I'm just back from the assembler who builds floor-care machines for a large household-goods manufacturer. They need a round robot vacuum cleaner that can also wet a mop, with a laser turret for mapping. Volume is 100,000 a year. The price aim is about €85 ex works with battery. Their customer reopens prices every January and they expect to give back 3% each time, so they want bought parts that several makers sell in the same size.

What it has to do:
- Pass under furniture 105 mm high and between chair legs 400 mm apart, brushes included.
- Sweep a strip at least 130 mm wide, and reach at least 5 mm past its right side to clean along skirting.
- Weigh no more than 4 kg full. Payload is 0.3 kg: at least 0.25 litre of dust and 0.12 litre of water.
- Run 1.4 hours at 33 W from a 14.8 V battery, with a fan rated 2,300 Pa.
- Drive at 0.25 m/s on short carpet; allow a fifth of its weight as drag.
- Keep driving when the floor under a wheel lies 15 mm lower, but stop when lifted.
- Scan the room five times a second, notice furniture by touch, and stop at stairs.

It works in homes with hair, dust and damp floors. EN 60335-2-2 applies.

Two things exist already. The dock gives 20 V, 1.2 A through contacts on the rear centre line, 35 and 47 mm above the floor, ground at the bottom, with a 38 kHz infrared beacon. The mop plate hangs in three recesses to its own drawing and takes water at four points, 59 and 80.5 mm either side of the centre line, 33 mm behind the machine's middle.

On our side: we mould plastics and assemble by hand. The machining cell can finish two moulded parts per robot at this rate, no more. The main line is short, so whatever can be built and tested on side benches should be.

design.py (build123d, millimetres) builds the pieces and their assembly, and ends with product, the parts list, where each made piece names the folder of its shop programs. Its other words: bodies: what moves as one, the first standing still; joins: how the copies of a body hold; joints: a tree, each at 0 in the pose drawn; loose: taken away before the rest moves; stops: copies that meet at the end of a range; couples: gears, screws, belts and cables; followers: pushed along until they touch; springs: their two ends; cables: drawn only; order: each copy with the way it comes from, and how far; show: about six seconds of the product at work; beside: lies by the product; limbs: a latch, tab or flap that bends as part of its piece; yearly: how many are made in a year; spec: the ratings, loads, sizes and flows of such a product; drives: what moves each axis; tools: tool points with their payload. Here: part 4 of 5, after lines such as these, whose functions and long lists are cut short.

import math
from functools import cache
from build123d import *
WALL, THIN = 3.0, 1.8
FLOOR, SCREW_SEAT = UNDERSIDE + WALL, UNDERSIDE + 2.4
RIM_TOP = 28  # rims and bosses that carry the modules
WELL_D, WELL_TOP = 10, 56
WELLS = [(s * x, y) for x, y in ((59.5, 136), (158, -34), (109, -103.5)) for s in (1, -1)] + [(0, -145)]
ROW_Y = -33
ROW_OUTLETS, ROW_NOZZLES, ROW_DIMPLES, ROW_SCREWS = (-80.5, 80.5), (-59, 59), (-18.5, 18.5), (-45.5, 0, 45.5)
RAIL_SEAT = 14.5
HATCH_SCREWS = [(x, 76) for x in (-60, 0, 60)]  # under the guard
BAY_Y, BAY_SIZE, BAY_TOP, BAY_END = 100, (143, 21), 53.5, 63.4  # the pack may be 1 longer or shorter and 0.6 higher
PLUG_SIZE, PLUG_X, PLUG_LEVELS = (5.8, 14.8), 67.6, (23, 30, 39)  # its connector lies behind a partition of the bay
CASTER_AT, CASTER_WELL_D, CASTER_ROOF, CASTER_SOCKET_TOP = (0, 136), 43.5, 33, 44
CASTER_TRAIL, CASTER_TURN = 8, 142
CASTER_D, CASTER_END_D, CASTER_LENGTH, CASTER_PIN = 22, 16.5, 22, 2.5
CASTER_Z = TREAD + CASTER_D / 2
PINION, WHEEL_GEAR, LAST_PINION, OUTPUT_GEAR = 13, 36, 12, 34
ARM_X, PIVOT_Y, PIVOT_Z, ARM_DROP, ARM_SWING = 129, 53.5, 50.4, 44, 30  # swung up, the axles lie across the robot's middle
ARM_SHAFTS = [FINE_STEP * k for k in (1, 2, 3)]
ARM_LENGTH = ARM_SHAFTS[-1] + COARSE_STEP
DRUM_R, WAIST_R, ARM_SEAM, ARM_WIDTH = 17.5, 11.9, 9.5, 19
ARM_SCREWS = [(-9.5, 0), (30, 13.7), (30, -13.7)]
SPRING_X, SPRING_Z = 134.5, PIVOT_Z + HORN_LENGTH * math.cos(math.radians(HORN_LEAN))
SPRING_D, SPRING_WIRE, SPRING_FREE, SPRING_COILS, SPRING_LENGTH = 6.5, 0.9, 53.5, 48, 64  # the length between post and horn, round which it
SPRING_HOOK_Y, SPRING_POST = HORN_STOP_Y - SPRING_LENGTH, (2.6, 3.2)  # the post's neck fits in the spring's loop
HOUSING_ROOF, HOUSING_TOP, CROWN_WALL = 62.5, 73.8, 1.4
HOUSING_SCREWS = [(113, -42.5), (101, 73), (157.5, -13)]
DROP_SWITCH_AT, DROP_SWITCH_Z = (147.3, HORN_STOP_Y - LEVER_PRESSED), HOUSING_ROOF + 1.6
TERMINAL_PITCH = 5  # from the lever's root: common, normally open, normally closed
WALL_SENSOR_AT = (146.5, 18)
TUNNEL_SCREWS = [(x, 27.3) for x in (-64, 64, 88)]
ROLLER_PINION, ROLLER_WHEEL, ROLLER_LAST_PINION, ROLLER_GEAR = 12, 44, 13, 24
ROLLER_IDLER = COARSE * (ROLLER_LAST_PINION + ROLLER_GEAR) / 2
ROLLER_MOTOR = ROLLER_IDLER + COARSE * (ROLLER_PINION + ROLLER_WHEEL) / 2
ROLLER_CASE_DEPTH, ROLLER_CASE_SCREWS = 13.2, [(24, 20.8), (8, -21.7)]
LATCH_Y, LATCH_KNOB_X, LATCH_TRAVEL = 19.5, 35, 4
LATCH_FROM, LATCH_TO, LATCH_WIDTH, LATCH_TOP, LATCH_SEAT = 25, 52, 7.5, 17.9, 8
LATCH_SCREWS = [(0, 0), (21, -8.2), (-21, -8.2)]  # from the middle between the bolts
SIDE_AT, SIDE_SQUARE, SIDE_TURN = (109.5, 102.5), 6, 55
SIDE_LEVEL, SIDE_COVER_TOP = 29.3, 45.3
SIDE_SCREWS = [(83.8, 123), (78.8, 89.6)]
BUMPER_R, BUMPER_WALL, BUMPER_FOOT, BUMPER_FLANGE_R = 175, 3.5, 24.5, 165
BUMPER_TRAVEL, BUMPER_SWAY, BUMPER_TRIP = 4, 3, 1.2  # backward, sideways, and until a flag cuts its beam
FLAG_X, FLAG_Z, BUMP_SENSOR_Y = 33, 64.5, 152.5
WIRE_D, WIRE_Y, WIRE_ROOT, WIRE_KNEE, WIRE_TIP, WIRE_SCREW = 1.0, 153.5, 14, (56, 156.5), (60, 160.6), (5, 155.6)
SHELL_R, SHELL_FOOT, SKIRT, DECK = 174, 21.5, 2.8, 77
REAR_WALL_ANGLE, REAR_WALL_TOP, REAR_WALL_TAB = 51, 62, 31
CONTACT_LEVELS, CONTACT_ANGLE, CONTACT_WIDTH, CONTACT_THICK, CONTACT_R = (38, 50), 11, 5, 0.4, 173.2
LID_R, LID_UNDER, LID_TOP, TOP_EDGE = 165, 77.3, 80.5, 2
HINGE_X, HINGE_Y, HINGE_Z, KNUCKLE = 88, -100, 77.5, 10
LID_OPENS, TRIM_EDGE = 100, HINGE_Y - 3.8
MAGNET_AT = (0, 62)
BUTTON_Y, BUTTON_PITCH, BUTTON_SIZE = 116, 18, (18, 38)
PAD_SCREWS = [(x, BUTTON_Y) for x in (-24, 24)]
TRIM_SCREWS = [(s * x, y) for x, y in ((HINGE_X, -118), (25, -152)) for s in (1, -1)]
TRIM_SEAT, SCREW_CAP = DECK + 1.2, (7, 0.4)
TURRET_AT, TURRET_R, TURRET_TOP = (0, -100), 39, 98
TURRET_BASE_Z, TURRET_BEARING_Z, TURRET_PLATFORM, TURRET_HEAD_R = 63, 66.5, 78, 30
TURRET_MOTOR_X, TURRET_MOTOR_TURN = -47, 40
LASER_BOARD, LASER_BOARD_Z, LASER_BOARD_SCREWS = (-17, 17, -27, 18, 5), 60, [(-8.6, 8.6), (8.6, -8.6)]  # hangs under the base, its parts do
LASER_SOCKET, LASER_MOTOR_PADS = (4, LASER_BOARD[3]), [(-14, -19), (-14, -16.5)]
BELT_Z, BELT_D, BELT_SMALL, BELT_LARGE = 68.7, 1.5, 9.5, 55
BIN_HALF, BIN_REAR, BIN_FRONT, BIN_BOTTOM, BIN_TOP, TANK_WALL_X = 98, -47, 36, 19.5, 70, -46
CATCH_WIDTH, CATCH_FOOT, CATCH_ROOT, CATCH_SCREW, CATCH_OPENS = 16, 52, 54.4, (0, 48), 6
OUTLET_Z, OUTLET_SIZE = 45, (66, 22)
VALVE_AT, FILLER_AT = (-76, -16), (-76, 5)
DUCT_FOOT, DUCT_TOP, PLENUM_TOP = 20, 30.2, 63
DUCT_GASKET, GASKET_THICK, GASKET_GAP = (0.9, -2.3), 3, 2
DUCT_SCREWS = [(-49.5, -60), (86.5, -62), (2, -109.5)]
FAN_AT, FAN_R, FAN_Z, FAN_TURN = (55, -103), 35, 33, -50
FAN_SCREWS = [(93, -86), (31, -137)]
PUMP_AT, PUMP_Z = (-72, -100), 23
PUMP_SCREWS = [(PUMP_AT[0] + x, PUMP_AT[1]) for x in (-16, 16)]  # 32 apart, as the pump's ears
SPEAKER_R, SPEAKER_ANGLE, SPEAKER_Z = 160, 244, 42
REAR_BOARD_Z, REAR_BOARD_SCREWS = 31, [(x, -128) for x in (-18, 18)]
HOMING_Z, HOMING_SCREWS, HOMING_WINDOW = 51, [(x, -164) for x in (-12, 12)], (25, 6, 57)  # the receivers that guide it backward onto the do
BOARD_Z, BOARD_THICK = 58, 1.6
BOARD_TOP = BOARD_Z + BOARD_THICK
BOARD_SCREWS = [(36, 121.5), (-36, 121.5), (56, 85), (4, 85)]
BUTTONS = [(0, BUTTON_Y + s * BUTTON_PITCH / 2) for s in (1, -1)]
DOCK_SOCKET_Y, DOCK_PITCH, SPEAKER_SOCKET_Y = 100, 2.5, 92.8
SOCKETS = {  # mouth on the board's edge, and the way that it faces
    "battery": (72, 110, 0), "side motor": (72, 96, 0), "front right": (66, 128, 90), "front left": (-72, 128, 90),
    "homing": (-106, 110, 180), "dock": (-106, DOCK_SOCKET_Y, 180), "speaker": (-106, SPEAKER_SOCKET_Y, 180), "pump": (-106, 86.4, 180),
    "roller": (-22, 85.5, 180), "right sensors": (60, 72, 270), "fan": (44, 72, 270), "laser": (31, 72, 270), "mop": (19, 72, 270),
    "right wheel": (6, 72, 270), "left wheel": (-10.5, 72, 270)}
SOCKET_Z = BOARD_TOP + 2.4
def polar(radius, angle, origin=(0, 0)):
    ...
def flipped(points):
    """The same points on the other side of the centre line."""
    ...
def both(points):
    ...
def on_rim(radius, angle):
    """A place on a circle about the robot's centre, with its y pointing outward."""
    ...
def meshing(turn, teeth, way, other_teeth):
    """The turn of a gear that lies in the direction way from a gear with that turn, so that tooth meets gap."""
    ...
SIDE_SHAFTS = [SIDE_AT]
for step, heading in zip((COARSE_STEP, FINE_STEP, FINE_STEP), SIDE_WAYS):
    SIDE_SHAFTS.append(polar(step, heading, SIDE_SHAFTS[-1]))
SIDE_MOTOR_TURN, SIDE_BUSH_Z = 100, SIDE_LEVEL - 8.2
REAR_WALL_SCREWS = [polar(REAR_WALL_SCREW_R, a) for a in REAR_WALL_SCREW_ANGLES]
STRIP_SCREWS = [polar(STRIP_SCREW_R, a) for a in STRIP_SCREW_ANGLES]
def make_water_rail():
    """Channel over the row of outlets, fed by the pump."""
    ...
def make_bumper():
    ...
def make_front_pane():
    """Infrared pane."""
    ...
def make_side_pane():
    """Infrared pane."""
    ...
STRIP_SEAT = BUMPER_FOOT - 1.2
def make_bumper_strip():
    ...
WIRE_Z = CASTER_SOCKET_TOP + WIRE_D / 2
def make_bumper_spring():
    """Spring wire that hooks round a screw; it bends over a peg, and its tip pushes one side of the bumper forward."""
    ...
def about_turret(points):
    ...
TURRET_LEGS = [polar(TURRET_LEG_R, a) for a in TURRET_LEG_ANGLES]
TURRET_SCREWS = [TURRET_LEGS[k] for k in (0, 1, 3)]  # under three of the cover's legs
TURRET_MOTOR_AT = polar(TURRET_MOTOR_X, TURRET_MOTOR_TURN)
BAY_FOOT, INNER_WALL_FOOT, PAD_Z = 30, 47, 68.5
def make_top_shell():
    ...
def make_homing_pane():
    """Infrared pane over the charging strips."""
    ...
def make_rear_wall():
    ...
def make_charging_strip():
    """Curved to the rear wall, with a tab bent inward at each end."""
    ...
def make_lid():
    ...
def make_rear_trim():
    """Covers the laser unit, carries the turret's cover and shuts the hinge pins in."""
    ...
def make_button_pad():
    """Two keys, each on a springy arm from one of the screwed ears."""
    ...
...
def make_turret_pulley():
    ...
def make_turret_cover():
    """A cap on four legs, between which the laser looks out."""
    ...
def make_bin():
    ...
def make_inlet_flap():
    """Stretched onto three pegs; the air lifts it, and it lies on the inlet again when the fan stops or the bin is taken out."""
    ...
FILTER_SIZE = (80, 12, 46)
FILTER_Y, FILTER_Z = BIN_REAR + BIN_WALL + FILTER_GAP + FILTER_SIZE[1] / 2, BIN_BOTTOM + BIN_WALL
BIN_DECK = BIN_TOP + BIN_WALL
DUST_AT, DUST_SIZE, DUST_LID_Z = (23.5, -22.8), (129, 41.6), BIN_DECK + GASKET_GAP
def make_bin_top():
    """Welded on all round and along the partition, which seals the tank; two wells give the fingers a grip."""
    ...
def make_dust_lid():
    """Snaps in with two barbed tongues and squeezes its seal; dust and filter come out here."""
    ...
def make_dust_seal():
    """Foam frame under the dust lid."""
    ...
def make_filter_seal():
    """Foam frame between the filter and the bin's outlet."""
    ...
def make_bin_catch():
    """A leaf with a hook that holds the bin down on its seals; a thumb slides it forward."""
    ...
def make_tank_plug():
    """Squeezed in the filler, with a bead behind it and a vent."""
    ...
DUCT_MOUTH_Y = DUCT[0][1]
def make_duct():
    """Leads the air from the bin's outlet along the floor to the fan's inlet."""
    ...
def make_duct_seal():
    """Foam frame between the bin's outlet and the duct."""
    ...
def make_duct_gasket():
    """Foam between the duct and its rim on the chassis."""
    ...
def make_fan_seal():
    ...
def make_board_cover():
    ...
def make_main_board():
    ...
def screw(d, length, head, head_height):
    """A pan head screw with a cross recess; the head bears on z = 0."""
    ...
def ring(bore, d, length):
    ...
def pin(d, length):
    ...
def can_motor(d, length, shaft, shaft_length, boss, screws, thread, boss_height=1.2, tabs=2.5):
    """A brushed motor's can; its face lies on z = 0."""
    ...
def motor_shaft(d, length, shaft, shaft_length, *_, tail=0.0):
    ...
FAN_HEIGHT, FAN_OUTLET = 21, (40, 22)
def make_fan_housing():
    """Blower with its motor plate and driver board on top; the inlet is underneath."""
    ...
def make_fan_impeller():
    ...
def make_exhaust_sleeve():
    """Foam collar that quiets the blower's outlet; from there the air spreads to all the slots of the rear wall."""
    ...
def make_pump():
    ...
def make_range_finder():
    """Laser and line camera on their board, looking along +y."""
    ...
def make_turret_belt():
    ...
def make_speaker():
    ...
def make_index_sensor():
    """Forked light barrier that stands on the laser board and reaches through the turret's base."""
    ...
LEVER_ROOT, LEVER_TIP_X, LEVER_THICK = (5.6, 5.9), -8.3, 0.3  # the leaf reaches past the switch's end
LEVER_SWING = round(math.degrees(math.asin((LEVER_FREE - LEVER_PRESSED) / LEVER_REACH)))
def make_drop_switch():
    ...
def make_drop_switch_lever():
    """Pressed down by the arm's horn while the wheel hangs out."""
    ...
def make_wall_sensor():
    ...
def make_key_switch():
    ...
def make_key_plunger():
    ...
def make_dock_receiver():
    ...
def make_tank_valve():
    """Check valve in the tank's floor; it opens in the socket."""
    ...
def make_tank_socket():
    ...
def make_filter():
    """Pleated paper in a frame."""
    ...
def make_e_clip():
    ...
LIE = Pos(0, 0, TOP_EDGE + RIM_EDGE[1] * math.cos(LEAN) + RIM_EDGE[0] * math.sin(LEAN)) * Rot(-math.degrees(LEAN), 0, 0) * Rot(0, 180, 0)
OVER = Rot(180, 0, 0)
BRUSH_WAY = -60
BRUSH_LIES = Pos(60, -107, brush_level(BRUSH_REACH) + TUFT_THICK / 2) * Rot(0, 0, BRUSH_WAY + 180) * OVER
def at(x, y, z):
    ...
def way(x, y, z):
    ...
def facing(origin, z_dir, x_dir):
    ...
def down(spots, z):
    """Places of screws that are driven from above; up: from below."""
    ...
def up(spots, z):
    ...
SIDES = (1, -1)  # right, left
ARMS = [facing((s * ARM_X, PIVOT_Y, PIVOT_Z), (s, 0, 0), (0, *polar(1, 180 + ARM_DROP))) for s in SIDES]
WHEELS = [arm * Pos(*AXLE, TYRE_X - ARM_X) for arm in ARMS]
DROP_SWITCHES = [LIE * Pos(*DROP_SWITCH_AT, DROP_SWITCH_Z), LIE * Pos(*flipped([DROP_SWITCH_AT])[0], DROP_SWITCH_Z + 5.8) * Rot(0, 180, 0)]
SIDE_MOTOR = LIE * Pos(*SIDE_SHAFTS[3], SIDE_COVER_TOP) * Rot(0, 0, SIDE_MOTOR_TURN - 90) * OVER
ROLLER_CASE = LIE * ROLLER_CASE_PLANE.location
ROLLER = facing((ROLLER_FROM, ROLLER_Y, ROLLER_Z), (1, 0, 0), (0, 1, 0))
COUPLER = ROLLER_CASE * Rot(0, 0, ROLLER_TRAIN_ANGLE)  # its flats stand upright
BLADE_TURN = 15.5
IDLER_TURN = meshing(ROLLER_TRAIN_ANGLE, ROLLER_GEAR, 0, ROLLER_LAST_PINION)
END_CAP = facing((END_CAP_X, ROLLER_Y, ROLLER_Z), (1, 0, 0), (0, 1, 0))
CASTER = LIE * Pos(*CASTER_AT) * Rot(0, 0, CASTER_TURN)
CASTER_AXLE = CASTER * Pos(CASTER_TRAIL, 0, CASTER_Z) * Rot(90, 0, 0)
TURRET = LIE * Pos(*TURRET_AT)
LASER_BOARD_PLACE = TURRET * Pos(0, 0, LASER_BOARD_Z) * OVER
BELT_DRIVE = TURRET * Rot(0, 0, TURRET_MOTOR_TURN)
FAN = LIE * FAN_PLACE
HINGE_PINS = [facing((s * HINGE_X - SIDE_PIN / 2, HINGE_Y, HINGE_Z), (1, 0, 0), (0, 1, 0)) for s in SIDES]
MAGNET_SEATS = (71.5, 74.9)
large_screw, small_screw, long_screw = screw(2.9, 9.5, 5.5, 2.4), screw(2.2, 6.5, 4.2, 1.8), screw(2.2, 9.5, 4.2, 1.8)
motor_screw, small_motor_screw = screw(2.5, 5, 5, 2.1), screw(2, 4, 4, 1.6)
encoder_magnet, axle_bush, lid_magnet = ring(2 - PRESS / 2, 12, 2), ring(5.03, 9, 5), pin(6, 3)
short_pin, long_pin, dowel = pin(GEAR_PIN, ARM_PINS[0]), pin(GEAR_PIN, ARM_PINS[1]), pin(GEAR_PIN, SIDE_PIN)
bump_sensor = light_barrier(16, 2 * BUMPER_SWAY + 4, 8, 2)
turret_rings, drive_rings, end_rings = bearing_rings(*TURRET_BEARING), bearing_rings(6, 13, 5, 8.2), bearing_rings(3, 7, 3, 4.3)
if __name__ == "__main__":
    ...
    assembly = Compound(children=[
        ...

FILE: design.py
        *[arm * Pos(ARM_SHAFTS[0], 0, ARM_PIN_FEET[0]) * short_pin for arm in ARMS],  # Short gear pin
        *[arm * Pos(x, 0, foot) * long_pin for arm in ARMS for x, foot in zip(ARM_SHAFTS[1:], ARM_PIN_FEET[1:])],  # Long gear pin
        *[arm * Pos(*AXLE, z) * axle_bush for arm in ARMS for z in BUSH_LEVELS],  # Axle bush
        *[wheel * Pos(0, 0, 0.1) * make_axle() for wheel in WHEELS],  # Axle
        *[wheel * make_hub() for wheel in WHEELS],  # Hub
        *[wheel * make_tyre() for wheel in WHEELS],  # Tyre
        *[facing((s * SPRING_X, SPRING_HOOK_Y, SPRING_Z), (0, 1, 0), (1, 0, 0)) * make_wheel_spring() for s in SIDES],  # Wheel spring
        *[place * make_drop_switch() for place in DROP_SWITCHES],  # Drop switch
        *[place * make_drop_switch_lever() for place in DROP_SWITCHES],  # Drop switch lever
        LIE * Pos(*WALL_SENSOR_AT, HOUSING_ROOF) * make_wall_sensor(),  # Wall sensor-1

        CASTER * make_caster_fork(),  # Caster fork-1
        CASTER * Pos(0, 0, FORK_ROOF) * make_caster_stem(),  # Caster stem-1
        CASTER * Pos(0, 0, FORK_ROOF + STEM_GROOVE) * make_e_clip(),  # Caster clip-1
        CASTER_AXLE * make_caster_roller(),  # Caster roller-1
        CASTER_AXLE * Pos(0, 0, -14) * pin(CASTER_PIN, 28),  # Caster pin-1

        LIE * make_tunnel(),  # Tunnel-1
        LIE * throat_plane().location * make_throat_seal(),  # Throat seal-1
        ROLLER * make_roller_core(),  # Roller core-1
        ROLLER * Rot(0, 0, BLADE_TURN) * make_roller_blades(),  # Roller blades-1
        END_CAP * make_roller_end_cap(),  # Roller end cap-1
        ROLLER * Pos(0, 0, ROLLER_LENGTH) * ring(*END_SPACER),  # End spacer-1
        END_CAP * Pos(0, 0, END_BEARING_Z) * end_rings[0],  # End bearing inner-1
        END_CAP * Pos(0, 0, END_BEARING_Z) * end_rings[1],  # End bearing outer-1
        ROLLER_CASE * make_roller_gear_case(),  # Roller gear case-1
        ROLLER_CASE * Pos(0, 0, ROLLER_CASE_DEPTH) * make_roller_gear_cover(),  # Roller gear cover-1
        ROLLER_CASE * Pos(0, 0, ROLLER_BEARING_Z) * drive_rings[0],  # Drive bearing inner-1
        ROLLER_CASE * Pos(0, 0, ROLLER_BEARING_Z) * drive_rings[1],  # Drive bearing outer-1
        COUPLER * make_roller_coupler(),  # Roller coupler-1
        COUPLER * make_roller_gear(),  # Roller gear-1
        ROLLER_CASE * Pos(ROLLER_IDLER, 0) * Rot(0, 0, IDLER_TURN) * make_roller_idler(),  # Roller idler-1
        ROLLER_CASE * Pos(ROLLER_IDLER, 0, IDLER_PIN_FOOT) * pin(*IDLER_PIN),  # Idler pin-1
        ROLLER_CASE * Pos(ROLLER_MOTOR, 0, 7.3) * Rot(0, 0, meshing(IDLER_TURN, ROLLER_WHEEL, 0, ROLLER_PINION)) * make_roller_pinion(),  # Roller pinion-1
        ROLLER_CASE * Pos(ROLLER_MOTOR, 0) * can_motor(*MOTOR_385),  # Roller motor-1
        ROLLER_CASE * Pos(ROLLER_MOTOR, 0) * motor_shaft(*MOTOR_385),  # Roller motor shaft-1
        LIE * make_guard(),  # Guard-1
        LIE * make_guard_lip(),  # Guard lip-1
        LIE * Pos(0, LATCH_Y) * make_latch_cover(),  # Latch cover-1
        *[LIE * Pos(0, LATCH_Y) * Rot(0, 0, turn) * make_latch() for turn in (0, 180)],  # Latch
        *[facing((s * LATCH_SEAT, LATCH_Y, LATCH_AXIS_Z), (s, 0, 0), (0, 1, 0)) * make_latch_spring() for s in SIDES],  # Latch spring

        LIE * Pos(*SIDE_AT, SIDE_BUSH_Z) * ring(8.03, 12, 8),  # Side bush-1
        LIE * Pos(*SIDE_AT) * Rot(0, 0, SIDE_TURN) * make_side_drive(),  # Side drive-1
        *[place * dowel for place in (*down(SIDE_SHAFTS[1:3], SIDE_PIN_FOOT), *HINGE_PINS)],  # Dowel
        LIE * make_side_gear_cover(),  # Side gear cover-1
        SIDE_MOTOR * can_motor(*MOTOR_500),  # Side motor-1
        SIDE_MOTOR * motor_shaft(*MOTOR_500),  # Side motor shaft-1
        BRUSH_LIES * make_side_brush(),  # Side brush-1
        *[BRUSH_LIES * Rot(0, 0, 120 * k) * make_bristle_tuft() for k in range(3)],  # Bristle tuft

        LIE * make_bumper(),  # Bumper-1
        LIE * make_bumper_strip(),  # Bumper strip-1
        LIE * make_front_pane(),  # Front pane-1
        LIE * make_side_pane(),  # Side pane-1
        *[LIE * Pos(0, 0, WIRE_Z) * Rot(0, turn, 0) * make_bumper_spring() for turn in (0, 180)],  # Bumper spring

        LIE * Pos(0, 0, BOARD_Z) * make_main_board(),  # Main board-1
        LIE * make_board_cover(),  # Board cover-1
        *[place * make_key_switch() for place in down(BUTTONS, BOARD_TOP)],  # Key switch
        *[place * make_key_plunger() for place in down(BUTTONS, BOARD_TOP)],  # Key plunger
        *[place * bump_sensor for place in down(both([(FLAG_X, BUMP_SENSOR_Y)]), BOARD_TOP)],  # Bump sensor
        LIE * Pos(0, BUMP_SENSOR_Y, BOARD_TOP) * make_dock_receiver(),  # Dock receiver-1
        LIE * on_rim(SPEAKER_R, SPEAKER_ANGLE) * Pos(0, 0, SPEAKER_Z) * Rot(-90, 0, 0) * make_speaker(),  # Speaker-1

        LIE * make_duct(),  # Duct-1
        LIE * Pos(0, 0, DUCT_FOOT - GASKET_GAP) * make_duct_gasket(),  # Duct gasket-1
        facing((0, DUCT_MOUTH_Y - 0.3, OUTLET_Z), (0, 1, 0), (1, 0, 0)) * make_duct_seal(),  # Duct seal-1
        LIE * Pos(*FAN_AT, DUCT_TOP) * make_fan_seal(),  # Fan seal-1
        FAN * make_fan_housing(),  # Fan housing-1
        FAN * make_fan_impeller(),  # Fan impeller-1
        FAN * Pos(1 - FAN_R + FAN_OUTLET[1] / 2, 3 - FAN_OUTLET[0], FAN_HEIGHT / 2) * Rot(90, 0, 0) * make_exhaust_sleeve(),  # Exhaust sleeve-1
        LIE * Pos(*PUMP_AT, PUMP_Z) * make_pump(),  # Pump-1
        LIE * Pos(0, ROW_Y, RAIL_SEAT) * make_water_rail(),  # Water rail-1
        LIE * Pos(*VALVE_AT, RAIL_SEAT) * make_tank_socket(),  # Tank socket-1
        LIE * make_bin(),  # Bin-1
        LIE * make_inlet_flap(),  # Inlet flap-1
        LIE * make_bin_top(),  # Bin top-1
        LIE * Pos(*DUST_AT, BIN_DECK) * make_dust_seal(),  # Dust seal-1
        LIE * make_dust_lid(),  # Dust lid-1
        LIE * Pos(*FILLER_AT, BIN_DECK) * make_tank_plug(),  # Tank plug-1
        LIE * Pos(*VALVE_AT, BIN_BOTTOM) * make_tank_valve(),  # Tank valve-1
        LIE * Pos(0, FILTER_Y, FILTER_Z) * make_filter(),  # Filter-1
        facing((0, FILTER_Y - FILTER_SIZE[1] / 2, FILTER_Z + FILTER_SIZE[2] / 2), (0, -1, 0), (1, 0, 0)) * make_filter_seal(),  # Filter seal-1
        LIE * make_bin_catch(),  # Bin catch-1

        LIE * make_rear_wall(),  # Rear wall-1
        LIE * make_homing_pane(),  # Homing pane-1
        *[LIE * Pos(0, 0, z) * make_charging_strip() for z in CONTACT_LEVELS],  # Charging strip
        LIE * make_top_shell(),  # Top shell-1
        LIE * make_button_pad(),  # Button pad-1
        LIE * make_lid(),  # Lid-1
        *[LIE * Pos(*MAGNET_AT, z) * lid_magnet for z in MAGNET_SEATS],  # Lid magnet
        LIE * make_rear_trim(),  # Rear trim-1
        *[place * ring(0, *SCREW_CAP) for place in up(TRIM_SCREWS, LID_TOP)],  # Screw cap

        TURRET * make_turret_base(),  # Turret base-1
        LASER_BOARD_PLACE * make_laser_board(),  # Laser board-1
        TURRET * Pos(0, 0, TURRET_BEARING_Z) * turret_rings[0],  # Turret bearing inner-1
        TURRET * Pos(0, 0, TURRET_BEARING_Z) * turret_rings[1],  # Turret bearing outer-1
        TURRET * Pos(0, 0, TURRET_BASE_Z + 2) * ring(10, 20.5, 7),  # Sending coil-1
        TURRET * Pos(0, 0, TURRET_PLATFORM - 5) * ring(10, 19, 3),  # Receiving coil-1
        TURRET * Pos(*INDEX_AT, TURRET_BASE_Z) * make_index_sensor(),  # Index sensor-1
        TURRET * make_turret_rotor(),  # Turret rotor-1
        TURRET * Pos(0, 0, TURRET_PLATFORM) * make_range_finder(),  # Range finder-1
        TURRET * make_turret_hood(),  # Turret hood-1
        BELT_DRIVE * Pos(TURRET_MOTOR_X, 0, TURRET_BASE_Z) * can_motor(*MOTOR_300),  # Turret motor-1
        BELT_DRIVE * Pos(TURRET_MOTOR_X, 0, TURRET_BASE_Z) * motor_shaft(*MOTOR_300),  # Turret motor shaft-1
        BELT_DRIVE * Pos(TURRET_MOTOR_X, 0, BELT_Z) * make_turret_pulley(),  # Turret pulley-1
        BELT_DRIVE * Pos(0, 0, BELT_Z) * make_turret_belt(),  # Turret belt-1
        TURRET * make_turret_cover(),  # Turret cover-1

        *[place * large_screw for place in up(WELLS, WELL_TOP - WALL)],  # Shell screw
        *[place * large_screw for place in down([*HOUSING_SCREWS, *flipped(HOUSING_SCREWS)], RIM_TOP + WALL)],  # Housing screw
        *[place * large_screw for place in down(DUCT_SCREWS, DUCT_FOOT + WALL)],  # Duct screw
        *[place * large_screw for place in down(PUMP_SCREWS, PUMP_Z + WALL)],  # Pump screw
        *[place * large_screw for place in down(FAN_SCREWS, FAN_Z + WALL)],  # Fan screw
        *[place * large_screw for place in down(REAR_WALL_SCREWS, REAR_WALL_TAB + WALL)],  # Rear wall screw
        *[place * large_screw for place in down(both([WIRE_SCREW]), CASTER_SOCKET_TOP + WIRE_D)],  # Spring screw
        *[place * large_screw for place in down(BOARD_SCREWS, BOARD_TOP + 1.5)],  # Board screw
        *[place * large_screw for place in down(about_turret(TURRET_SCREWS), TURRET_BASE_Z + 2)],  # Turret screw
        LIE * Pos(*CATCH_SCREW, CATCH_FOOT) * OVER * large_screw,  # Catch screw-1
        END_CAP * Pos(0, 0, END_BEARING_Z + 3) * screw(2.9, 13, 5.5, 2.4),  # End screw-1
        ROLLER_CASE * Pos(0, 0, COUPLER_SEAT) * OVER * small_screw,  # Coupler screw-1
        *[place * small_screw for place in up([(x, ROW_Y) for x in ROW_SCREWS], SCREW_SEAT)],  # Rail screw
        *[place * small_screw for place in up(TUNNEL_SCREWS, SCREW_SEAT)],  # Tunnel screw
        *[place * small_screw for place in up(HATCH_SCREWS, SCREW_SEAT)],  # Battery cover screw
        *[place * small_screw for place in up(STRIP_SCREWS, STRIP_SEAT)],  # Strip screw
        *[arm * Pos(*spot, ARM_SEAM + THIN) * small_screw for arm in ARMS for spot in ARM_SCREWS],  # Arm screw
        *[place * small_screw for place in down(SIDE_SCREWS, RIM_TOP + SIDE_EAR)],  # Side cover screw
        *[ROLLER_CASE * Pos(*spot, 2) * small_screw for spot in ROLLER_CASE_EARS],  # Roller case screw
        *[ROLLER_CASE * Pos(*spot, ROLLER_CASE_DEPTH + THIN) * small_screw for spot in ROLLER_CASE_SCREWS],  # Roller cover screw
        *[place * small_screw for place in down([(x, LATCH_Y + y) for x, y in LATCH_SCREWS], LATCH_TOP + 1.7)],  # Latch screw
        *[place * small_screw for place in down(REAR_BOARD_SCREWS, REAR_BOARD_Z + 1.6)],  # Mop sensor screw
        *[place * small_screw for place in down(HOMING_SCREWS, HOMING_Z + 1.2)],  # Homing sensor screw
        *[place * small_screw for place in up(about_turret(LASER_BOARD_SCREWS), LASER_BOARD_Z - BOARD_THICK)],  # Laser board screw
        *[place * small_screw for place in down(TRIM_SCREWS, TRIM_SEAT)],  # Trim screw
        *[place * long_screw for place in up(about_turret(TURRET_LEGS), DECK)],  # Turret cover screw
        *[place * small_screw for place in up(PAD_SCREWS, PAD_Z)],  # Button screw
        *[place * small_screw for place in up(about_turret(FINDER_SCREWS), TURRET_PLATFORM - 2)],  # Finder screw
        *[arm * Pos(0, s * MOTOR_370[5], MOTOR_SCREW_SEAT) * motor_screw for arm in ARMS for s in SIDES],  # Wheel motor screw
        *[ROLLER_CASE * Pos(ROLLER_MOTOR, s * MOTOR_385[5], MOTOR_SCREW_SEAT) * motor_screw for s in SIDES],  # Roller motor screw
        *[place * small_motor_screw for place in up(SIDE_MOTOR_SCREWS, SIDE_COVER_TOP - THIN)],  # Side motor screw
        *[place * small_motor_screw for place in down(about_turret(TURRET_MOTOR_SCREWS), TURRET_BASE_Z + 2)],  # Turret motor screw
    ])


# ---------------------------------------------------------------- the product

BLACK, GLOSS, BLUE, WHITE = "#3c424f plastic", "#111317 plastic", "#3db4e6 plastic", "#ece9df plastic"
BLOWER = "brushless DC motor with blower fan, 14.4 V 20 W, 15000 rpm, 2300 Pa, with driver and speed output"
UP, DOWN, RIGHT, LEFT, FRONT, REAR = (0, 0, 1), (0, 0, -1), (1, 0, 0), (-1, 0, 0), (0, 1, 0), (0, -1, 0)


def made(material, finish, *names, **more):
    return {name: {"folder": name.lower().replace(" ", "_"), "material": material, "finish": finish, **more} for name in names}


def bought(what, *names, **more):
    return {name: {"bought": what, **more} for name in names}


def motor(what, name, sizes, grams):
    threads = [{"male": False, "d": sizes[6], "pitch": 0.45 if sizes[6] > 2 else 0.4, "from": [0, s * sizes[5], 0], "to": [0, s * sizes[5], -3]} for s in SIDES]
    return {**bought(what, name, material="steel", finish="zinc steel", grams=grams - 1, threads=threads),
            **bought(what, name + " shaft", material="steel", finish="steel")}


def copies(name, *numbers):
    """Copies 1 to n, or the listed ones."""
    return [f"{name}-{k}" for k in (range(1, numbers[0] + 1) if len(numbers) == 1 else numbers)]


def put(names, source=None, travel=60, **more):
    return {"put": names if isinstance(names, list) else [names], **({"from": way(*source), "travel": travel} if source else {}), **more}


def hinge(name, on, point, axis, **more):
    return {"name": name, "type": "hinge", "on": on, "moves": name, "at": at(*point), "axis": way(*axis), **more}


def slide(name, on, point, axis, travel, **more):
    return {"name": name, "type": "slide", "on": on, "moves": name, "at": at(*point), "axis": way(*axis), "range": [0, travel], **more}


def geared(follower, driver, follower_teeth, driver_teeth, *between):
    return {"follows": follower, "drive": driver, "ratio": -driver_teeth / follower_teeth, "between": list(between)}


def spring(copy, fixed_end, body, moving_end):
    return {"copy": copy, "from": ["frame", at(*fixed_end)], "to": [body, at(*moving_end)]}


def key(name, n, s):
    """One half of the button pad, which bends at its arm."""
    corners = [(-s * 10, BUTTON_Y + s * 0.3, BOARD_TOP), (s * 20, BUTTON_Y + s * 20, LID_TOP)]
    return {"name": name, "of": "Button pad-1", "box": [[end(values) for values in zip(*corners)] for end in (min, max)],
            "at": at(s * 20, BUTTON_Y + s * 7.5, PAD_Z + 0.6), "axis": way(0, -s, 0), "range": [0, 1.5], "with": [f"Key plunger-{n}"]}

def wheel_module(name, s):
    """Bodies, joints, gear pairs, joins and order of assembly of one side."""
    n = 1 if s > 0 else 2
    own = lambda piece: f"{piece}-{n}"
    case, housing = f"{name.title()} gear case-1", f"{name.title()} wheel housing-1"
    firsts, pins, bushes, screws = (copies(piece, 2 * n - 1, 2 * n) for piece in ("First gear", "Long gear pin", "Axle bush", "Wheel motor screw"))
    cover_screws = copies("Arm screw", 3 * n - 2, 3 * n - 1, 3 * n)
    arm, rotor, first, second, third, wheel, switch = (f"{name} {part}" for part in ("arm", "motor", "gear 1", "gear 2", "gear 3", "wheel", "drop switch"))
    shaft = lambda x: (s * ARM_X, *polar(x, 180 + ARM_DROP, (PIVOT_Y, PIVOT_Z)))
    outside, inside = (s, 0, 0), (-s, 0, 0)
    return {
        "bodies": {arm: [case, own("Gear cover"), own("Wheel motor"), own("Encoder board"), own("Short gear pin"), *pins, *bushes, *screws, *cover_screws],
                   rotor: [own("Wheel motor shaft"), own("Motor pinion"), own("Encoder magnet")], first: [firsts[0]], second: [firsts[1]],
                   third: [own("Second gear")],
                   wheel: [own("Axle"), own("Hub"), own("Tyre"), own("Output gear")], switch: [own("Drop switch lever")]},
        "joints": [hinge(arm, "frame", shaft(0), LEFT, range=[0, ARM_SWING]),
                   *[hinge(part, arm, shaft(x), LEFT) for part, x in zip((rotor, first, second, third, wheel), (0, *ARM_SHAFTS, ARM_LENGTH))],
                   hinge(switch, "frame", (s * (DROP_SWITCH_AT[0] + LEVER_ROOT[0]), DROP_SWITCH_AT[1] + LEVER_ROOT[1], DROP_SWITCH_Z + 2.9), (0, 0, -s),
                         range=[0, LEVER_SWING])],
        "stops": [{"joint": arm, "at": end, "between": [case, housing]} for end in (0, ARM_SWING)],
        "couples": [geared(third, wheel, LAST_PINION, OUTPUT_GEAR, own("Second gear"), own("Output gear")),
                    geared(second, third, PINION, WHEEL_GEAR, firsts[1], own("Second gear")),
                    geared(first, second, PINION, WHEEL_GEAR, *firsts), geared(rotor, first, PINION, WHEEL_GEAR, own("Motor pinion"), firsts[0])],
        "springs": [spring(own("Wheel spring"), (s * SPRING_X, SPRING_HOOK_Y, SPRING_Z), arm, (s * SPRING_X, SPRING_HOOK_Y + SPRING_LENGTH, SPRING_Z))],
        "followers": [{"joint": switch, "between": [own("Drop switch lever"), case], "toward": 1}],
        "drives": [{"joint": wheel, "by": [own("Wheel motor"), own("Wheel motor shaft")], "rated": 0.15, "peak": 0.6, "speed": 421}],  # 0.25 m/s, for the stairs
        "joins": [*[[bush, case, "press"] for bush in bushes], [own("Encoder board"), own("Wheel motor"), "solder"],
                  *[[own(part), own("Wheel motor shaft"), "press"] for part in ("Motor pinion", "Encoder magnet")],
                  *[[own(part), own("Axle"), "press"] for part in ("Hub", "Output gear")], [own("Tyre"), own("Hub"), "overmould"],
                  [own("Drop switch"), housing, "glue"]],
        "order": [{"group": wheel, "steps": [put(own("Hub")), put(own("Tyre"), in_place="poured"), put(own("Axle"), inside)]},
                  {"group": arm, "steps": [put(case), put(bushes[0], inside, 20), put(bushes[1], outside, 20),
                                           put([own("Wheel motor"), own("Wheel motor shaft")], inside), put(screws, outside, 30),
                                           put(own("Motor pinion"), outside, 20), put(own("Encoder board"), inside, 20), put(own("Encoder magnet"), inside, 20),
                                           put([own("Short gear pin"), *pins], outside, 30),
                                           *[put(gear, outside, 30) for gear in (*firsts, own("Second gear"))],
                                           put("@" + wheel, inside), put(own("Output gear"), outside, 20), put(own("Gear cover"), outside, 30),
                                           put(cover_screws, outside, 30)]},
                  put("@" + arm, UP, 90), put(housing, UP, 70), put(copies("Housing screw", 3 * n - 2, 3 * n - 1, 3 * n), UP),
                  put([own("Drop switch"), own("Drop switch lever")], UP, 30), put(own("Wheel spring"), UP, 30)],
    }


MODULES = [wheel_module(name, s) for name, s in zip(("right", "left"), SIDES)]


def of_wheels(key):
    return [item for module in MODULES for item in module[key]]


def on_roller_case(x):
    return tuple(ROLLER_CASE_PLANE.from_local_coords((x, 0, 0)))


def lead(socket, d, colours, *points, beside=0.0, last="frame"):
    """Cores that run side by side from a socket of the main board; beside moves them along the socket."""
    x, y, heading = SOCKETS[socket]
    mouth = polar(beside, heading + 90, (x, y))
    middle = [Vector(point) for point in ((*polar(-3, heading, mouth), SOCKET_Z), (*mouth, SOCKET_Z), (*polar(3, heading, mouth), SOCKET_Z), *points)]
    across = [Vector(*polar(1, heading + 90))]
    for before, after in zip(middle, [*middle[2:], middle[-1]]):
        run = (after - before).normalized()
        level = Vector(-run.Y, run.X)
        side = across[-1] - run * across[-1].dot(run) + level * math.copysign(3 * level.length**3, level.dot(across[-1]))
        across.append(side.normalized())
    colours, bodies = colours.split(), ["frame"] * (len(middle) - 1) + [last]
    shifts = [(k - (len(colours) - 1) / 2) * (d + 0.05) for k in range(len(colours))]
    return [{"d": d, "finish": f"{colour} rubber", "through": [[body, at(*(point + side * shift))] for body, point, side in zip(bodies, middle, across)]}
            for colour, shift in zip(colours, shifts)]


def tube(*points):
    return {"d": 4, "finish": "white rubber", "through": [["frame", at(*point)] for point in points]}


def round_the_wheel(s, lane):
    """The harness runs outside the wheel housing, and between it and the screw post; its cables lie one over the other."""
    plan = [(142, 81.5), (148, 74.5), (151.5, 62), (155.5, 47), (156.6, 20), (156.6, -10), (155.9, -21), (152.45, -26.95), (145, -33.5), (133, -43), (120, -52)]
    return [(s * x, y, 36 + 2.1 * lane) for x, y in plan]


def to_the_right(x, lane):
    """From a socket on the board's rear edge over the wheel housing's front."""
    z = 61 + 2.1 * lane
    return [(x + 3, 62 - lane, (z + SOCKET_Z) / 2), (x + 12, 58.5 - lane, z), (80, 61, z), (98, 71, z), (111, 78.8, z + 0.3), (122, 83, z - 6.4),
            (132, 83.5, z - 18.5), *round_the_wheel(1, lane)]


def to_the_left(y, lane):
    """From the socket at y on the board's left edge."""
    z = 36 + 2.1 * lane
    return [(-115, 86 + 0.8 * (y - 86), 60), (-125, 85 + 0.42 * (y - 86), 47 + 1.4 * lane), (-134, 84 + 0.1 * (y - 86), z + 2.5), *round_the_wheel(-1, lane)]


def drop_switch_lead(s, socket, *points, beside=0.0):
    """Over the switch's back, where the pair parts: one core to the common terminal, the other to the normally open one."""
    between = DROP_SWITCH_AT[0] + TERMINAL_PITCH / 2
    back = [(s * x, y, z) for x, y, z in ((134, 81, 64), (142, 72, 66.5), (147.5, 59, 70), (149.4, 47, 71.2), (between, 42, 71.4))]
    cores = lead(socket, SIGNAL, PAIR, *points, *back, beside=beside)
    for core, k in zip(cores, (-s, s)):
        core["through"] += [["frame", at(s * (between + k * spread), y, z)] for spread, y, z in ((1.4, 37.6, 70.6), (TERMINAL_PITCH / 2, 35.4, 67.8))]
    return cores


def to_the_cliff_sensor(s):
    """The inner one of each side."""
    return [(s * x, y, z) for x, y, z in ((67.5, 138, 59), (65.5, 145, 50), (57, 150, 38), (52, 152.8, 32), (51, 153.1, 27.8))]


def to_the_arm(s, x):
    """To the encoder board's socket, with a bow for the arm's swing."""
    return [(x + s * 3, 60, 62), (x + s * 14, 53, 62), (s * 50, 50, 63), (s * 74, 47, 65), (s * 86, 44.5, 66.5), (s * 93.5, 44, 63), (s * 95.6, 46, 58.2)]


def to_the_laser(lane, x):
    """The loop under the unit is drawn up through the deck's opening to plug it in."""
    z, mouth = 36 + 2.1 * lane, about_turret([(LASER_SOCKET[0] + x, LASER_SOCKET[1])])[0]
    level = LASER_BOARD_Z - BOARD_THICK - 2.4
    return [(95, -58, z + 1), (62, -61, z + 2), (42, -67, z + 2), (23, -79, z + 2), (13, -98, z + 2), (2, -113, z + 2), (-14, -113, z + 3), (-23, -100, z + 4),
            (-21, -84, z + 7), (-11, -74, 51), (mouth[0] - 3, -72.5 + x, level - 1), (mouth[0], mouth[1] + 4, level), (*mouth, level), (mouth[0], mouth[1] - 3, level)]


def on_laser_board(d, colours, *paths):
    """Short cores inside the laser unit."""
    return [{"d": d, "finish": f"{colour} rubber", "through": [["frame", at(TURRET_AT[0] + x, TURRET_AT[1] + y, z)] for x, y, z in path]}
            for colour, path in zip(colours.split(), paths)]


def battery_lead(k):
    """The pack's own lead lies under it, and is long enough to reach the socket with the pack out of its bay."""
    across = (POWER + 0.05) * (2 - k)
    return [(x, y + across, z) for x, y, z in ((-10, BAY_Y + 6.6, 17.4), (-6, BAY_Y + 6.8, 14.4), (2, BAY_Y + 6.9, 13.2), (30, BAY_Y + 6.9, 13.2),
                                               (54, BAY_Y + 6.9, 13.3), (62, BAY_Y + 5.5, 13.7), (66.6, BAY_Y + 2.5, 16.5), (PLUG_X, BAY_Y, 20.5),
                                               (PLUG_X, BAY_Y, PLUG_LEVELS[0]))]


POWER, SIGNAL = 1.1, 0.8  # cores of AWG 24 and 28
PAIR, SENSOR, WHEEL_CORES = "red black", "red black white", "red black orange grey yellow white"
CABLES = [
    *lead("battery", POWER, "red red white black black", (79, 109.5, 61.2), (82, 108, 58.2), (82.8, 105.8, 54.6), (81.8, 103, 51.3), (78.5, 100.8, 49),
          (74, BAY_Y, 48.4), (69.8, BAY_Y, 46.3), (PLUG_X + 0.2, BAY_Y, 42.5), (PLUG_X, BAY_Y, PLUG_LEVELS[2])),
    *[{"d": POWER, "finish": f"{colour} rubber", "through": [["frame", at(*point)] for point in battery_lead(k)]}
      for k, colour in enumerate("red red white black black".split())],
    *lead("side motor", POWER, "red", (80, 95.5, 64), (85, 96.5, 66), (89.3, 97, 66.3), beside=-1),
    *lead("side motor", POWER, "black", (80, 98.3, 64), (88, 101.5, 67), (100, 103.5, 67.5), (113.3, 101.2, 66.5), beside=1),
    *lead("roller", POWER, "red", (-30, 83.5, 62.4), (-35, 78.7, 62.8), beside=-1),
    *lead("roller", POWER, "black", (-28, 82.5, 60), (-29.5, 78, 55.5), (-30.5, 73, 50.5), (-32, 68.8, 46.5), (-35, 67.3, 45.2), beside=1),
    *lead("right wheel", SIGNAL, WHEEL_CORES, *to_the_arm(1, 6), last="right arm"),
    *lead("left wheel", SIGNAL, WHEEL_CORES, *to_the_arm(-1, -10.5), last="left arm"),
    *lead("right sensors", SIGNAL, SENSOR, (69, 64.5, 61.8), (78, 64, 61.2), (96, 73.6, 61), (110, 81, 61), (121, 86, 54), (131, 87.5, 42), (136, 86.5, 33),
          (136.6, 85.5, 27.8), beside=5),
    *drop_switch_lead(1, "right sensors", (64, 64, 63), (76, 64.3, 63.5), (96, 73.6, 63.5), (112, 81.5, 63.5), (125, 84.5, 63.5)),
    *lead("right sensors", SIGNAL, SENSOR, (59, 63.5, 65), (76, 64.3, 66), (96, 73.6, 66), (112, 81.5, 66), (125, 83, 66.5), (134, 78, 67), (141, 69, 69),
          (144.6, 57, 71), (144.8, 44, 71.4), (145.5, 34, 70.8), (WALL_SENSOR_AT[0], WALL_SENSOR_AT[1] + 10, 69), beside=-5),
    *lead("mop", SIGNAL, SENSOR, *to_the_right(19, 0), (95, -58, 37), (62, -61, 38), (43, -68, 38), (24, -79, 37), (8, -98, 36), (1, -112, 35.5),
          (0, -120.5, REAR_BOARD_Z + 4.5)),
    *lead("laser", SIGNAL, "red black grey", *to_the_right(28, 1), *to_the_laser(1, -2), beside=-2),
    *lead("laser", SIGNAL, "white yellow", *to_the_right(34, 2), *to_the_laser(2, 3), beside=3),
    *on_laser_board(SIGNAL, PAIR, [(*LASER_MOTOR_PADS[0], LASER_BOARD_Z - BOARD_THICK), (-15.5, -20, 54), (-22, -27, 47), (-34, -34, 45.5), (-41, -36, 46.5), (-43.1, -36.2, 48.6)],
                    [(*LASER_MOTOR_PADS[1], LASER_BOARD_Z - BOARD_THICK), (-15.5, -17.5, 53), (-20, -20, 47.5), (-26, -23, 46.6), (-28.9, -24.2, 48.6)]),
    *on_laser_board(SIGNAL, "white orange orange black",
                    *[[(*polar(1.8, a, COIL_LEAD_AT), LASER_BOARD_Z), (*polar(1.1, a, COIL_LEAD_AT), TURRET_BASE_Z), (*polar(1.1, a, COIL_LEAD_AT), TURRET_BASE_Z + 2)]
                      for a in (45, 135, 225, 315)]),
    *lead("fan", POWER, PAIR, *to_the_right(42, 3), (100, -60, 50), (84, -67, 57), (66, -78, 58.5), (50.5, -91.3, 58), beside=-2),
    *lead("fan", SIGNAL, "blue yellow", *to_the_right(46, 3.7), (100, -59.5, 51.5), (84, -66, 58.5), (66, -76.5, 60), (52.5, -89.3, 58.5), beside=2),
    *lead("pump", SIGNAL, PAIR, *to_the_left(86.4, 0), (-106, -66, 37), (-96, -88, 36), (-90, -108, 35), (-85.5, -120, 35), (-82.4, -125, 35)),
    *lead("speaker", SIGNAL, PAIR, *to_the_left(SPEAKER_SOCKET_Y, 1), (-105, -66, 41), (-95, -92, 46), (-81, -120, 52), (-72, -136, 52), (-69, -141.7, 51)),
    *lead("dock", POWER, "black", *to_the_left(DOCK_SOCKET_Y - DOCK_PITCH / 2, 1.9), (-103, -64, 42), (-91, -90, 50), (-72, -118, 50), (-52, -140, 42), (-35, -154, 38.5),
          (-32.1, -164.3, CONTACT_LEVELS[0]), beside=DOCK_PITCH / 2),
    *lead("dock", POWER, "red", *to_the_left(DOCK_SOCKET_Y + DOCK_PITCH / 2, 2.6), (-103, -64, 44), (-90, -89, 52), (-72, -118, 53), (-56, -139, 52), (-38, -154, 50),
          (-32.1, -164.3, CONTACT_LEVELS[1]), beside=-DOCK_PITCH / 2),
    *lead("homing", SIGNAL, PAIR, *to_the_left(108, 3.5), (-102, -63, 47), (-87, -88, 55), (-69, -116, 56), (-52, -142, 55.5), (-30, -152, 55), (-10, -154, 54.5),
          (-2.6, -156, 54.6), (-2, -159, 54.6), beside=2),
    *lead("homing", SIGNAL, "white yellow", *to_the_left(112, 4.3), (-102, -63, 49), (-87, -88, 57), (-69, -116, 58), (-52, -142, 57.5), (-30, -152, 57),
          (-8, -153.6, 56.5), (1, -155.5, 55.2), (2, -159, 54.6), beside=-2),
    *lead("front right", SIGNAL, SENSOR, *to_the_cliff_sensor(1)),
    *lead("front left", SIGNAL, SENSOR, (-75.5, 136, 59.3), *to_the_cliff_sensor(-1)[1:], beside=5),
    *lead("front left", SIGNAL, SENSOR, (-73, 135, 62.3), (-79, 136.5, 61.5), (-87, 133, 56), (-103, 120, 46), (-122, 101, 39), (-134, 88, 33.5),
          (-136.6, 85.5, 27.8), beside=-1),
    *drop_switch_lead(-1, "front left", (-68.5, 135, 64.5), (-78, 136.5, 65.5), (-89, 132, 65.5), (-106, 119, 66), (-123, 98, 65), beside=-6),
    *[{"d": SIGNAL, "finish": f"{colour} rubber",
       "through": [["turret", at(x, TURRET_AT[1] + y, z)] for x, z in ((5, 73.6), (3.1, 75.4), (2.3, TURRET_PLATFORM))]}
      for colour, y in zip(PAIR.split(), (0.5, -0.5))],
    tube((-86, -16, 16.5), (-92, -18, 16.5), (-97.5, -22.5, 16.5), (-101, -30, 16.5), (-101, -39.5, 16.5), (-97, -49.5, 18.5), (-88, -57, 23.7),
         (-80.5, -64.5, 29),
         (-77, -73, 31)),
    tube((-67, -46, 16.6), (-67, -53, 18.8), (-67, -59.5, 23.8), (-67, -66, 28.8), (-67, -73, 31)),
]

product = {
    "name": "Robot vacuum cleaner with laser turret",
    "yearly": 100000,
    "pieces": {
        **made("PC-ABS", BLACK, "Chassis", "Battery cover", "Top shell", "Rear wall", "Bumper", "Bumper strip", "Right wheel housing", "Left wheel housing"),
        **made("ABS", BLACK, "Tunnel", "Duct", "Water rail", "Side gear cover", "Roller gear case", "Roller gear cover", "Turret base", "Turret rotor",
               "Turret hood"),
        **made("PC-ABS", GLOSS, "Lid", "Turret cover"),
        **made("PC-ABS", "#b4b8c0 plastic", "Rear trim"),
        **made("ABS", BLUE, "Guard", "Latch cover", "Roller core"),
        **made("ABS", "#1c6f96 plastic", "Hub"),
        **made("PA6-GF30", "#33353b plastic", "Right gear case", "Left gear case", "Gear cover"),
        **made("acetal (POM)", WHITE, "First gear", "Output gear", "Side drive", "Roller idler", "Turret pulley"),
        **made("PA6", WHITE, "Motor pinion", "Second gear", "Roller pinion", "Roller gear"),
        **made("acetal (POM)", "#33353b plastic", "Caster fork", "Latch", "Bin catch", "Roller coupler", "Roller end cap"),
        **made("acetal (POM)", "#8fe3df plastic", "Caster roller"),
        **made("PC", "clear", "Cliff lens", "Bin", "Bin top"),
        **made("PC", "#20222a plastic", "Front pane", "Side pane", "Homing pane", "Button pad"),
        **made("PC", "#4f7080 plastic", "Rear window"),
        **made("PP", "#d5dbe3 plastic", "Board cover", "Dust lid"),
        **made("TPE", "#63676e rubber", "Tyre"),
        **made("TPE", "#3a4252 rubber", "Roller blades", "Inlet flap"),
        **made("TPU", BLUE, "Side brush"),
        **made("silicone", BLUE, "Tank plug"),
        **made("rubber EPDM", "#3a4252 rubber", "Guard lip"),
        **made("foam", "black foam", "Throat seal", "Dust seal", "Filter seal", "Duct seal", "Duct gasket", "Fan seal", "Exhaust sleeve", "Battery pad"),
        **made("cold-heading steel C10C", "nickel", "Axle", "Caster stem"),
        **made("phosphor bronze", "nickel", "Charging strip"),
        **made("stainless steel 304", "stainless steel", "Wheel spring", "Latch spring"),
        **made("stainless spring steel 301", "stainless steel", "Bumper spring", flexible=True),
        **made("FR4", "green", "Main board", "Laser board"),
        **motor("brushed DC motor 370, 12 V 3 W, 5600 rpm, 3.5 mN m, stall 18 mN m at 1.1 A, knurled shaft with tail", "Wheel motor", MOTOR_370, 55),
        **motor("brushed DC motor 385, 12 V 11 W, 9500 rpm, 8 mN m, stall 50 mN m at 4.3 A, knurled shaft", "Roller motor", MOTOR_385, 76),
        **motor("brushed DC motor 500, 12 V 1.6 W, 4800 rpm, 2 mN m, stall 10 mN m at 0.6 A, knurled shaft", "Side motor", MOTOR_500, 45),
        **motor("brushed DC motor 300, 6 V 0.5 W, 5000 rpm, 0.6 mN m, stall 3.2 mN m at 0.3 A, knurled shaft", "Turret motor", MOTOR_300, 22),
        **bought(BLOWER, "Fan housing", material="PBT", finish="black plastic", grams=105),
        **bought(BLOWER, "Fan impeller", material="PBT", finish="grey plastic", grams=35),
        **bought("peristaltic pump 5 V 1.4 W, 50 ml/min", "Pump", material="ABS", finish="white plastic", grams=42),
        **bought("lithium-ion battery pack 14.8 V 3200 mAh, four 18650 cells with protection board and thermistor", "Battery", material="steel",
                 finish="#d9dde2 plastic", grams=210),
        **bought("wire-to-wire plug, 5 poles, 2.5 pitch, keyed, 3 A a pole", "Battery plug", material="PA6", finish="white plastic"),
        **bought("wire-to-wire socket, 5 poles, 2.5 pitch, keyed, 3 A a pole", "Battery socket", material="PA6", finish="white plastic"),
        **bought("laser range finder module 5 V, 8 m, with rectifier for its coil and optical data link", "Range finder", material="ABS", finish="black plastic", grams=34),
        **bought("rotary transformer coil 2 W, 10 uH, 120 kHz, with data receiver, fixed half", "Sending coil", material="copper", finish="copper", grams=9),
        **bought("rotary transformer coil 2 W, 120 kHz, turning half", "Receiving coil", material="copper", finish="copper", grams=4),
        **bought("forked light barrier 3.3 V, 2 mm gap", "Index sensor", material="PC", finish="black plastic", grams=0.3),
        **bought("forked light barrier 3.3 V, 10 mm gap", "Bump sensor", material="PC", finish="black plastic", grams=0.9),
        **bought("infrared reflex sensor 3.3 V, emitter and phototransistor with leads of their own", "Cliff sensor", material="epoxy", finish="#b9bcc8 plastic", grams=1.2),
        **bought("infrared distance sensor 3.3 V, 10 to 60 mm", "Wall sensor", material="ABS", finish="black plastic", grams=4),
        **bought("infrared reflex sensor board 3.3 V", "Mop sensor", material="FR4", finish="green", grams=4),
        **bought("infrared receiver 38 kHz 3.3 V", "Dock receiver", material="epoxy", finish="black plastic", grams=0.5),
        **bought("infrared receiver board 3.3 V, two receivers 38 kHz with a vane", "Homing sensor", material="FR4", finish="black plastic", grams=2.5),
        **bought("Hall encoder board 3.3 V for a 370 motor, two channels", "Encoder board", material="FR4", finish="green", grams=3),
        **bought("plastic-bonded ring magnet 12 x 2 x 2, eight poles", "Encoder magnet", material="ferrite", finish="dark grey", grams=1),
        **bought("subminiature microswitch 12.8 x 6.5 x 5.8 with leaf lever 14, 1 A", "Drop switch", "Drop switch lever", material="PBT", finish="black plastic"),
        **bought("push button for surface mounting, 6 square, 5 high, 50 mA", "Key switch", "Key plunger", material="PBT", finish="black plastic"),
        **bought("voice speaker with film cone, 28 round, 8 ohm, 0.5 W", "Speaker", material="steel", finish="zinc steel", grams=5.5),
        **bought("pleated HEPA filter with mesh 80 x 46 x 12", "Filter", material="paper", finish="white", grams=14),
        **bought("check valve for a water tank, 4 mm plug", "Tank valve", material="ABS", finish="white plastic", grams=1),
        **bought("self-sealing elbow socket for a 4 mm plug, with barb for tube 2 x 4", "Tank socket", material="ABS", finish="white plastic", grams=1),
        **bought("tuft of nylon bristles 0.2 x 54", "Bristle tuft", material="PA6", finish="dark grey plastic", grams=0.45, flexible=True),
        **bought("round drive belt 1.5 mm, endless, 190 long", "Turret belt", material="polyurethane", finish="black rubber", grams=0.4, flexible=True),
        **bought("self-adhesive screw cover 7 x 0.4", "Screw cap", material="PVC", finish="#b4b8c0 plastic"),
        **bought("sintered bronze bush 5 x 9 x 5", "Axle bush", material="sintered bronze", finish="bronze", grams=1.5),
        **bought("sintered bronze bush 8 x 12 x 8", "Side bush", material="sintered bronze", finish="dark grey", grams=3.3),
        **bought("spacer sleeve 3.1 x 4.5 x 2", "End spacer", material="brass", finish="brass"),
        **bought("BEARING 6805", "Turret bearing inner", "Turret bearing outer"),
        **bought("BEARING 686", "Drive bearing inner", "Drive bearing outer"),
        **bought("BEARING 683", "End bearing inner", "End bearing outer"),
        **bought("ISO2338 2x12", "Short gear pin"), **bought("ISO2338 2x16", "Long gear pin"), **bought("ISO2338 2x20", "Dowel"),
        **bought("axle pin 2.5 x 28, knurled at one end", "Caster pin", material="steel", finish="zinc steel"), **bought("ISO2338 2.5x12", "Idler pin"),
        **bought("DIN6799 3.2", "Caster clip"), **bought("MAGNET 6x3", "Lid magnet"),
        **bought("TAPPING 2.9x9.5", *[f"{use} screw" for use in ("Housing", "Duct", "Pump", "Fan", "Rear wall", "Spring", "Board", "Turret", "Catch")]),
        **bought("TAPPING 2.9x13", "End screw"),
        **bought("TAPPING 2.9x9.5", "Shell screw", finish="blackened steel"),
        **bought("TAPPING 2.2x6.5", *[f"{use} screw" for use in ("Rail", "Tunnel", "Battery cover", "Arm", "Side cover", "Roller case", "Roller cover", "Latch",
                                                                 "Mop sensor", "Homing sensor", "Laser board", "Trim", "Button", "Finder", "Coupler")]),
        **bought("TAPPING 2.2x9.5", "Turret cover screw"),
        **bought("TAPPING 2.2x6.5", "Strip screw", finish="blackened steel"),
        # thread-forming screws lock themselves in their holes; the motors' screws carry a locking patch
        **bought("ISO7045 M2.5x5", "Wheel motor screw", "Roller motor screw"), **bought("ISO7045 M2x4", "Side motor screw", "Turret motor screw"),
    },
    "bodies": {
        "frame": ["Chassis-1"], **MODULES[0]["bodies"], **MODULES[1]["bodies"],
        "caster": ["Caster fork-1", "Caster stem-1", "Caster clip-1", "Caster pin-1"], "caster roller": ["Caster roller-1"],
        "roller": ["Roller core-1", "Roller blades-1", "End screw-1", "End spacer-1", "End bearing inner-1", "Drive bearing inner-1", "Roller coupler-1",
                   "Roller gear-1", "Coupler screw-1"],
        "roller idler": ["Roller idler-1"], "roller motor": ["Roller motor shaft-1", "Roller pinion-1"],
        "side brush": ["Side drive-1"], "side gear 2": ["Second gear-3"], "side gear 1": ["First gear-5"],
        "side motor": ["Side motor shaft-1", "Motor pinion-3"],
        "fan": ["Fan impeller-1"],
        "turret": ["Turret rotor-1", "Turret bearing outer-1", "Receiving coil-1", "Range finder-1", "Turret hood-1", *copies("Finder screw", 2)],
        "turret motor": ["Turret motor shaft-1", "Turret pulley-1"],
        "bumper": ["Bumper-1", "Bumper strip-1", "Front pane-1", "Side pane-1", *copies("Strip screw", 6)],
        "lid": ["Lid-1", "Lid magnet-2"],
        "bin": ["Bin-1", "Inlet flap-1", "Bin top-1", "Dust seal-1", "Dust lid-1", "Tank plug-1", "Tank valve-1", "Filter-1", "Filter seal-1"],
        "right latch": ["Latch-1"], "left latch": ["Latch-2"], "pulled-off brush": ["Side brush-1", *copies("Bristle tuft", 3)],
    },
    "joins": [
        *of_wheels("joins"), ["Wall sensor-1", "Right wheel housing-1", "glue"],
        ["Side bush-1", "Chassis-1", "press"],
        *[[f"Cliff sensor-{k}", f"Cliff lens-{k}", "glue"] for k in range(1, 5)],
        *[[part, "Chassis-1", "glue"] for part in (*copies("Cliff lens", 4), "Rear window-1", "Speaker-1", "Water rail-1", "Tank socket-1", "Duct gasket-1",
                                                  "Battery socket-1", "Battery pad-1")],
        ["Battery plug-1", "Battery socket-1", "press"],
        ["Caster stem-1", "Caster fork-1", "press"], ["Caster pin-1", "Caster fork-1", "press"],
        ["Roller blades-1", "Roller core-1", "overmould"],
        ["End bearing outer-1", "Roller end cap-1", "press"], ["Drive bearing outer-1", "Roller gear case-1", "press"],
        ["Roller pinion-1", "Roller motor shaft-1", "press"],
        ["Throat seal-1", "Tunnel-1", "glue"], ["Guard lip-1", "Guard-1", "glue"], ["Motor pinion-3", "Side motor shaft-1", "press"],
        *[[tuft, "Side brush-1", "overmould"] for tuft in copies("Bristle tuft", 3)],
        ["Front pane-1", "Bumper-1", "glue"], ["Side pane-1", "Bumper-1", "glue"], ["Homing pane-1", "Rear wall-1", "glue"],
        *[[part, "Main board-1", "solder"] for part in (*copies("Key switch", 2), *copies("Bump sensor", 2), "Dock receiver-1")],
        ["Duct seal-1", "Duct-1", "glue"], ["Fan seal-1", "Duct-1", "glue"], ["Exhaust sleeve-1", "Fan housing-1", "glue"],
        ["Bin top-1", "Bin-1", "weld"],  # ultrasonically; drawn as welded, without the ridge that melts
        ["Dust lid-1", "Bin top-1", "snap"], ["Dust seal-1", "Bin top-1", "glue"], ["Filter seal-1", "Filter-1", "glue"],
        ["Inlet flap-1", "Bin-1", "press"], ["Tank plug-1", "Bin top-1", "press"], ["Tank valve-1", "Bin-1", "glue"],
        *[[strip, "Rear wall-1", "glue"] for strip in copies("Charging strip", 2)],
        ["Lid magnet-1", "Top shell-1", "glue"], ["Lid magnet-2", "Lid-1", "glue"], *[[cap, "Rear trim-1", "glue"] for cap in copies("Screw cap", 4)],
        ["Turret bearing inner-1", "Turret base-1", "press"], ["Index sensor-1", "Laser board-1", "solder"], ["Sending coil-1", "Turret base-1", "glue"],
        ["Turret bearing outer-1", "Turret rotor-1", "press"], ["Receiving coil-1", "Turret rotor-1", "glue"], ["Turret hood-1", "Turret rotor-1", "glue"],
        ["Turret pulley-1", "Turret motor shaft-1", "press"],
    ],
    "joints": [
        *of_wheels("joints"),
        hinge("caster", "frame", (*CASTER_AT, CASTER_ROOF), UP),
        hinge("caster roller", "caster", (*polar(CASTER_TRAIL, CASTER_TURN, CASTER_AT), CASTER_Z), (*polar(1, CASTER_TURN + 90), 0)),
        *[hinge(name, "frame", on_roller_case(x), LEFT) for name, x in (("roller", 0), ("roller idler", ROLLER_IDLER), ("roller motor", ROLLER_MOTOR))],
        *[hinge(name, "frame", (*shaft, SIDE_LEVEL), UP) for name, shaft in zip(("side brush", "side gear 2", "side gear 1", "side motor"), SIDE_SHAFTS)],
        hinge("fan", "frame", (*FAN_AT, FAN_Z + FAN_HEIGHT), UP),
        hinge("turret", "frame", (*TURRET_AT, TURRET_BEARING_Z), UP),
        hinge("turret motor", "frame", (*about_turret([TURRET_MOTOR_AT])[0], BELT_Z), UP),
        # the bumper also gives BUMPER_SWAY to either side, along its ramps; only its way straight back is a joint
        slide("bumper", "frame", (0, BUMPER_R, BUMPER_FOOT), REAR, BUMPER_TRAVEL),
        hinge("lid", "frame", (0, HINGE_Y, HINGE_Z), RIGHT, range=[0, LID_OPENS], lifted=True, holds_by="hand"),
        # with its catch pushed back, the bin still sticks between its foam seals
        slide("bin", "frame", (0, 0, BIN_TOP), UP, 60, comes_out=True, lifted=True, after={"lid": LID_OPENS, "bin catch": CATCH_OPENS},
              holds_by=["Duct seal-1", "Bin-1"]),
        {"name": "pulled-off brush", "type": "slide", "on": "frame", "moves": "pulled-off brush", "at": list(BRUSH_LIES.position),
         "axis": [*polar(1, BRUSH_WAY), 0], "range": [0, 140], "loose": True},
        *[slide(f"{name} latch", "frame", (s * LATCH_KNOB_X, LATCH_Y, LATCH_AXIS_Z), (-s, 0, 0), LATCH_TRAVEL) for name, s in zip(("right", "left"), SIDES)],
    ],
    "stops": [*of_wheels("stops"), *[{"joint": "bumper", "at": end, "between": ["Bumper strip-1", "Chassis-1"]} for end in (0, BUMPER_TRAVEL)],
              {"joint": "lid", "at": LID_OPENS, "between": ["Lid-1", "Top shell-1"]},
              *[{"joint": f"{name} latch", "at": end, "between": [latch, "Guard-1"]} for name, latch in (("right", "Latch-1"), ("left", "Latch-2"))
                for end in (0, LATCH_TRAVEL)]],
    "couples": [
        *of_wheels("couples"),
        geared("roller idler", "roller", ROLLER_LAST_PINION, ROLLER_GEAR, "Roller idler-1", "Roller gear-1"),
        geared("roller motor", "roller idler", ROLLER_PINION, ROLLER_WHEEL, "Roller pinion-1", "Roller idler-1"),
        geared("side gear 2", "side brush", LAST_PINION, OUTPUT_GEAR, "Second gear-3", "Side drive-1"),
        geared("side gear 1", "side gear 2", PINION, WHEEL_GEAR, "First gear-5", "Second gear-3"),
        geared("side motor", "side gear 1", PINION, WHEEL_GEAR, "Motor pinion-3", "First gear-5"),
        {"follows": "turret motor", "drive": "turret", "between": ["Turret pulley-1", "Turret rotor-1"], "belt": "Turret belt-1"},
    ],
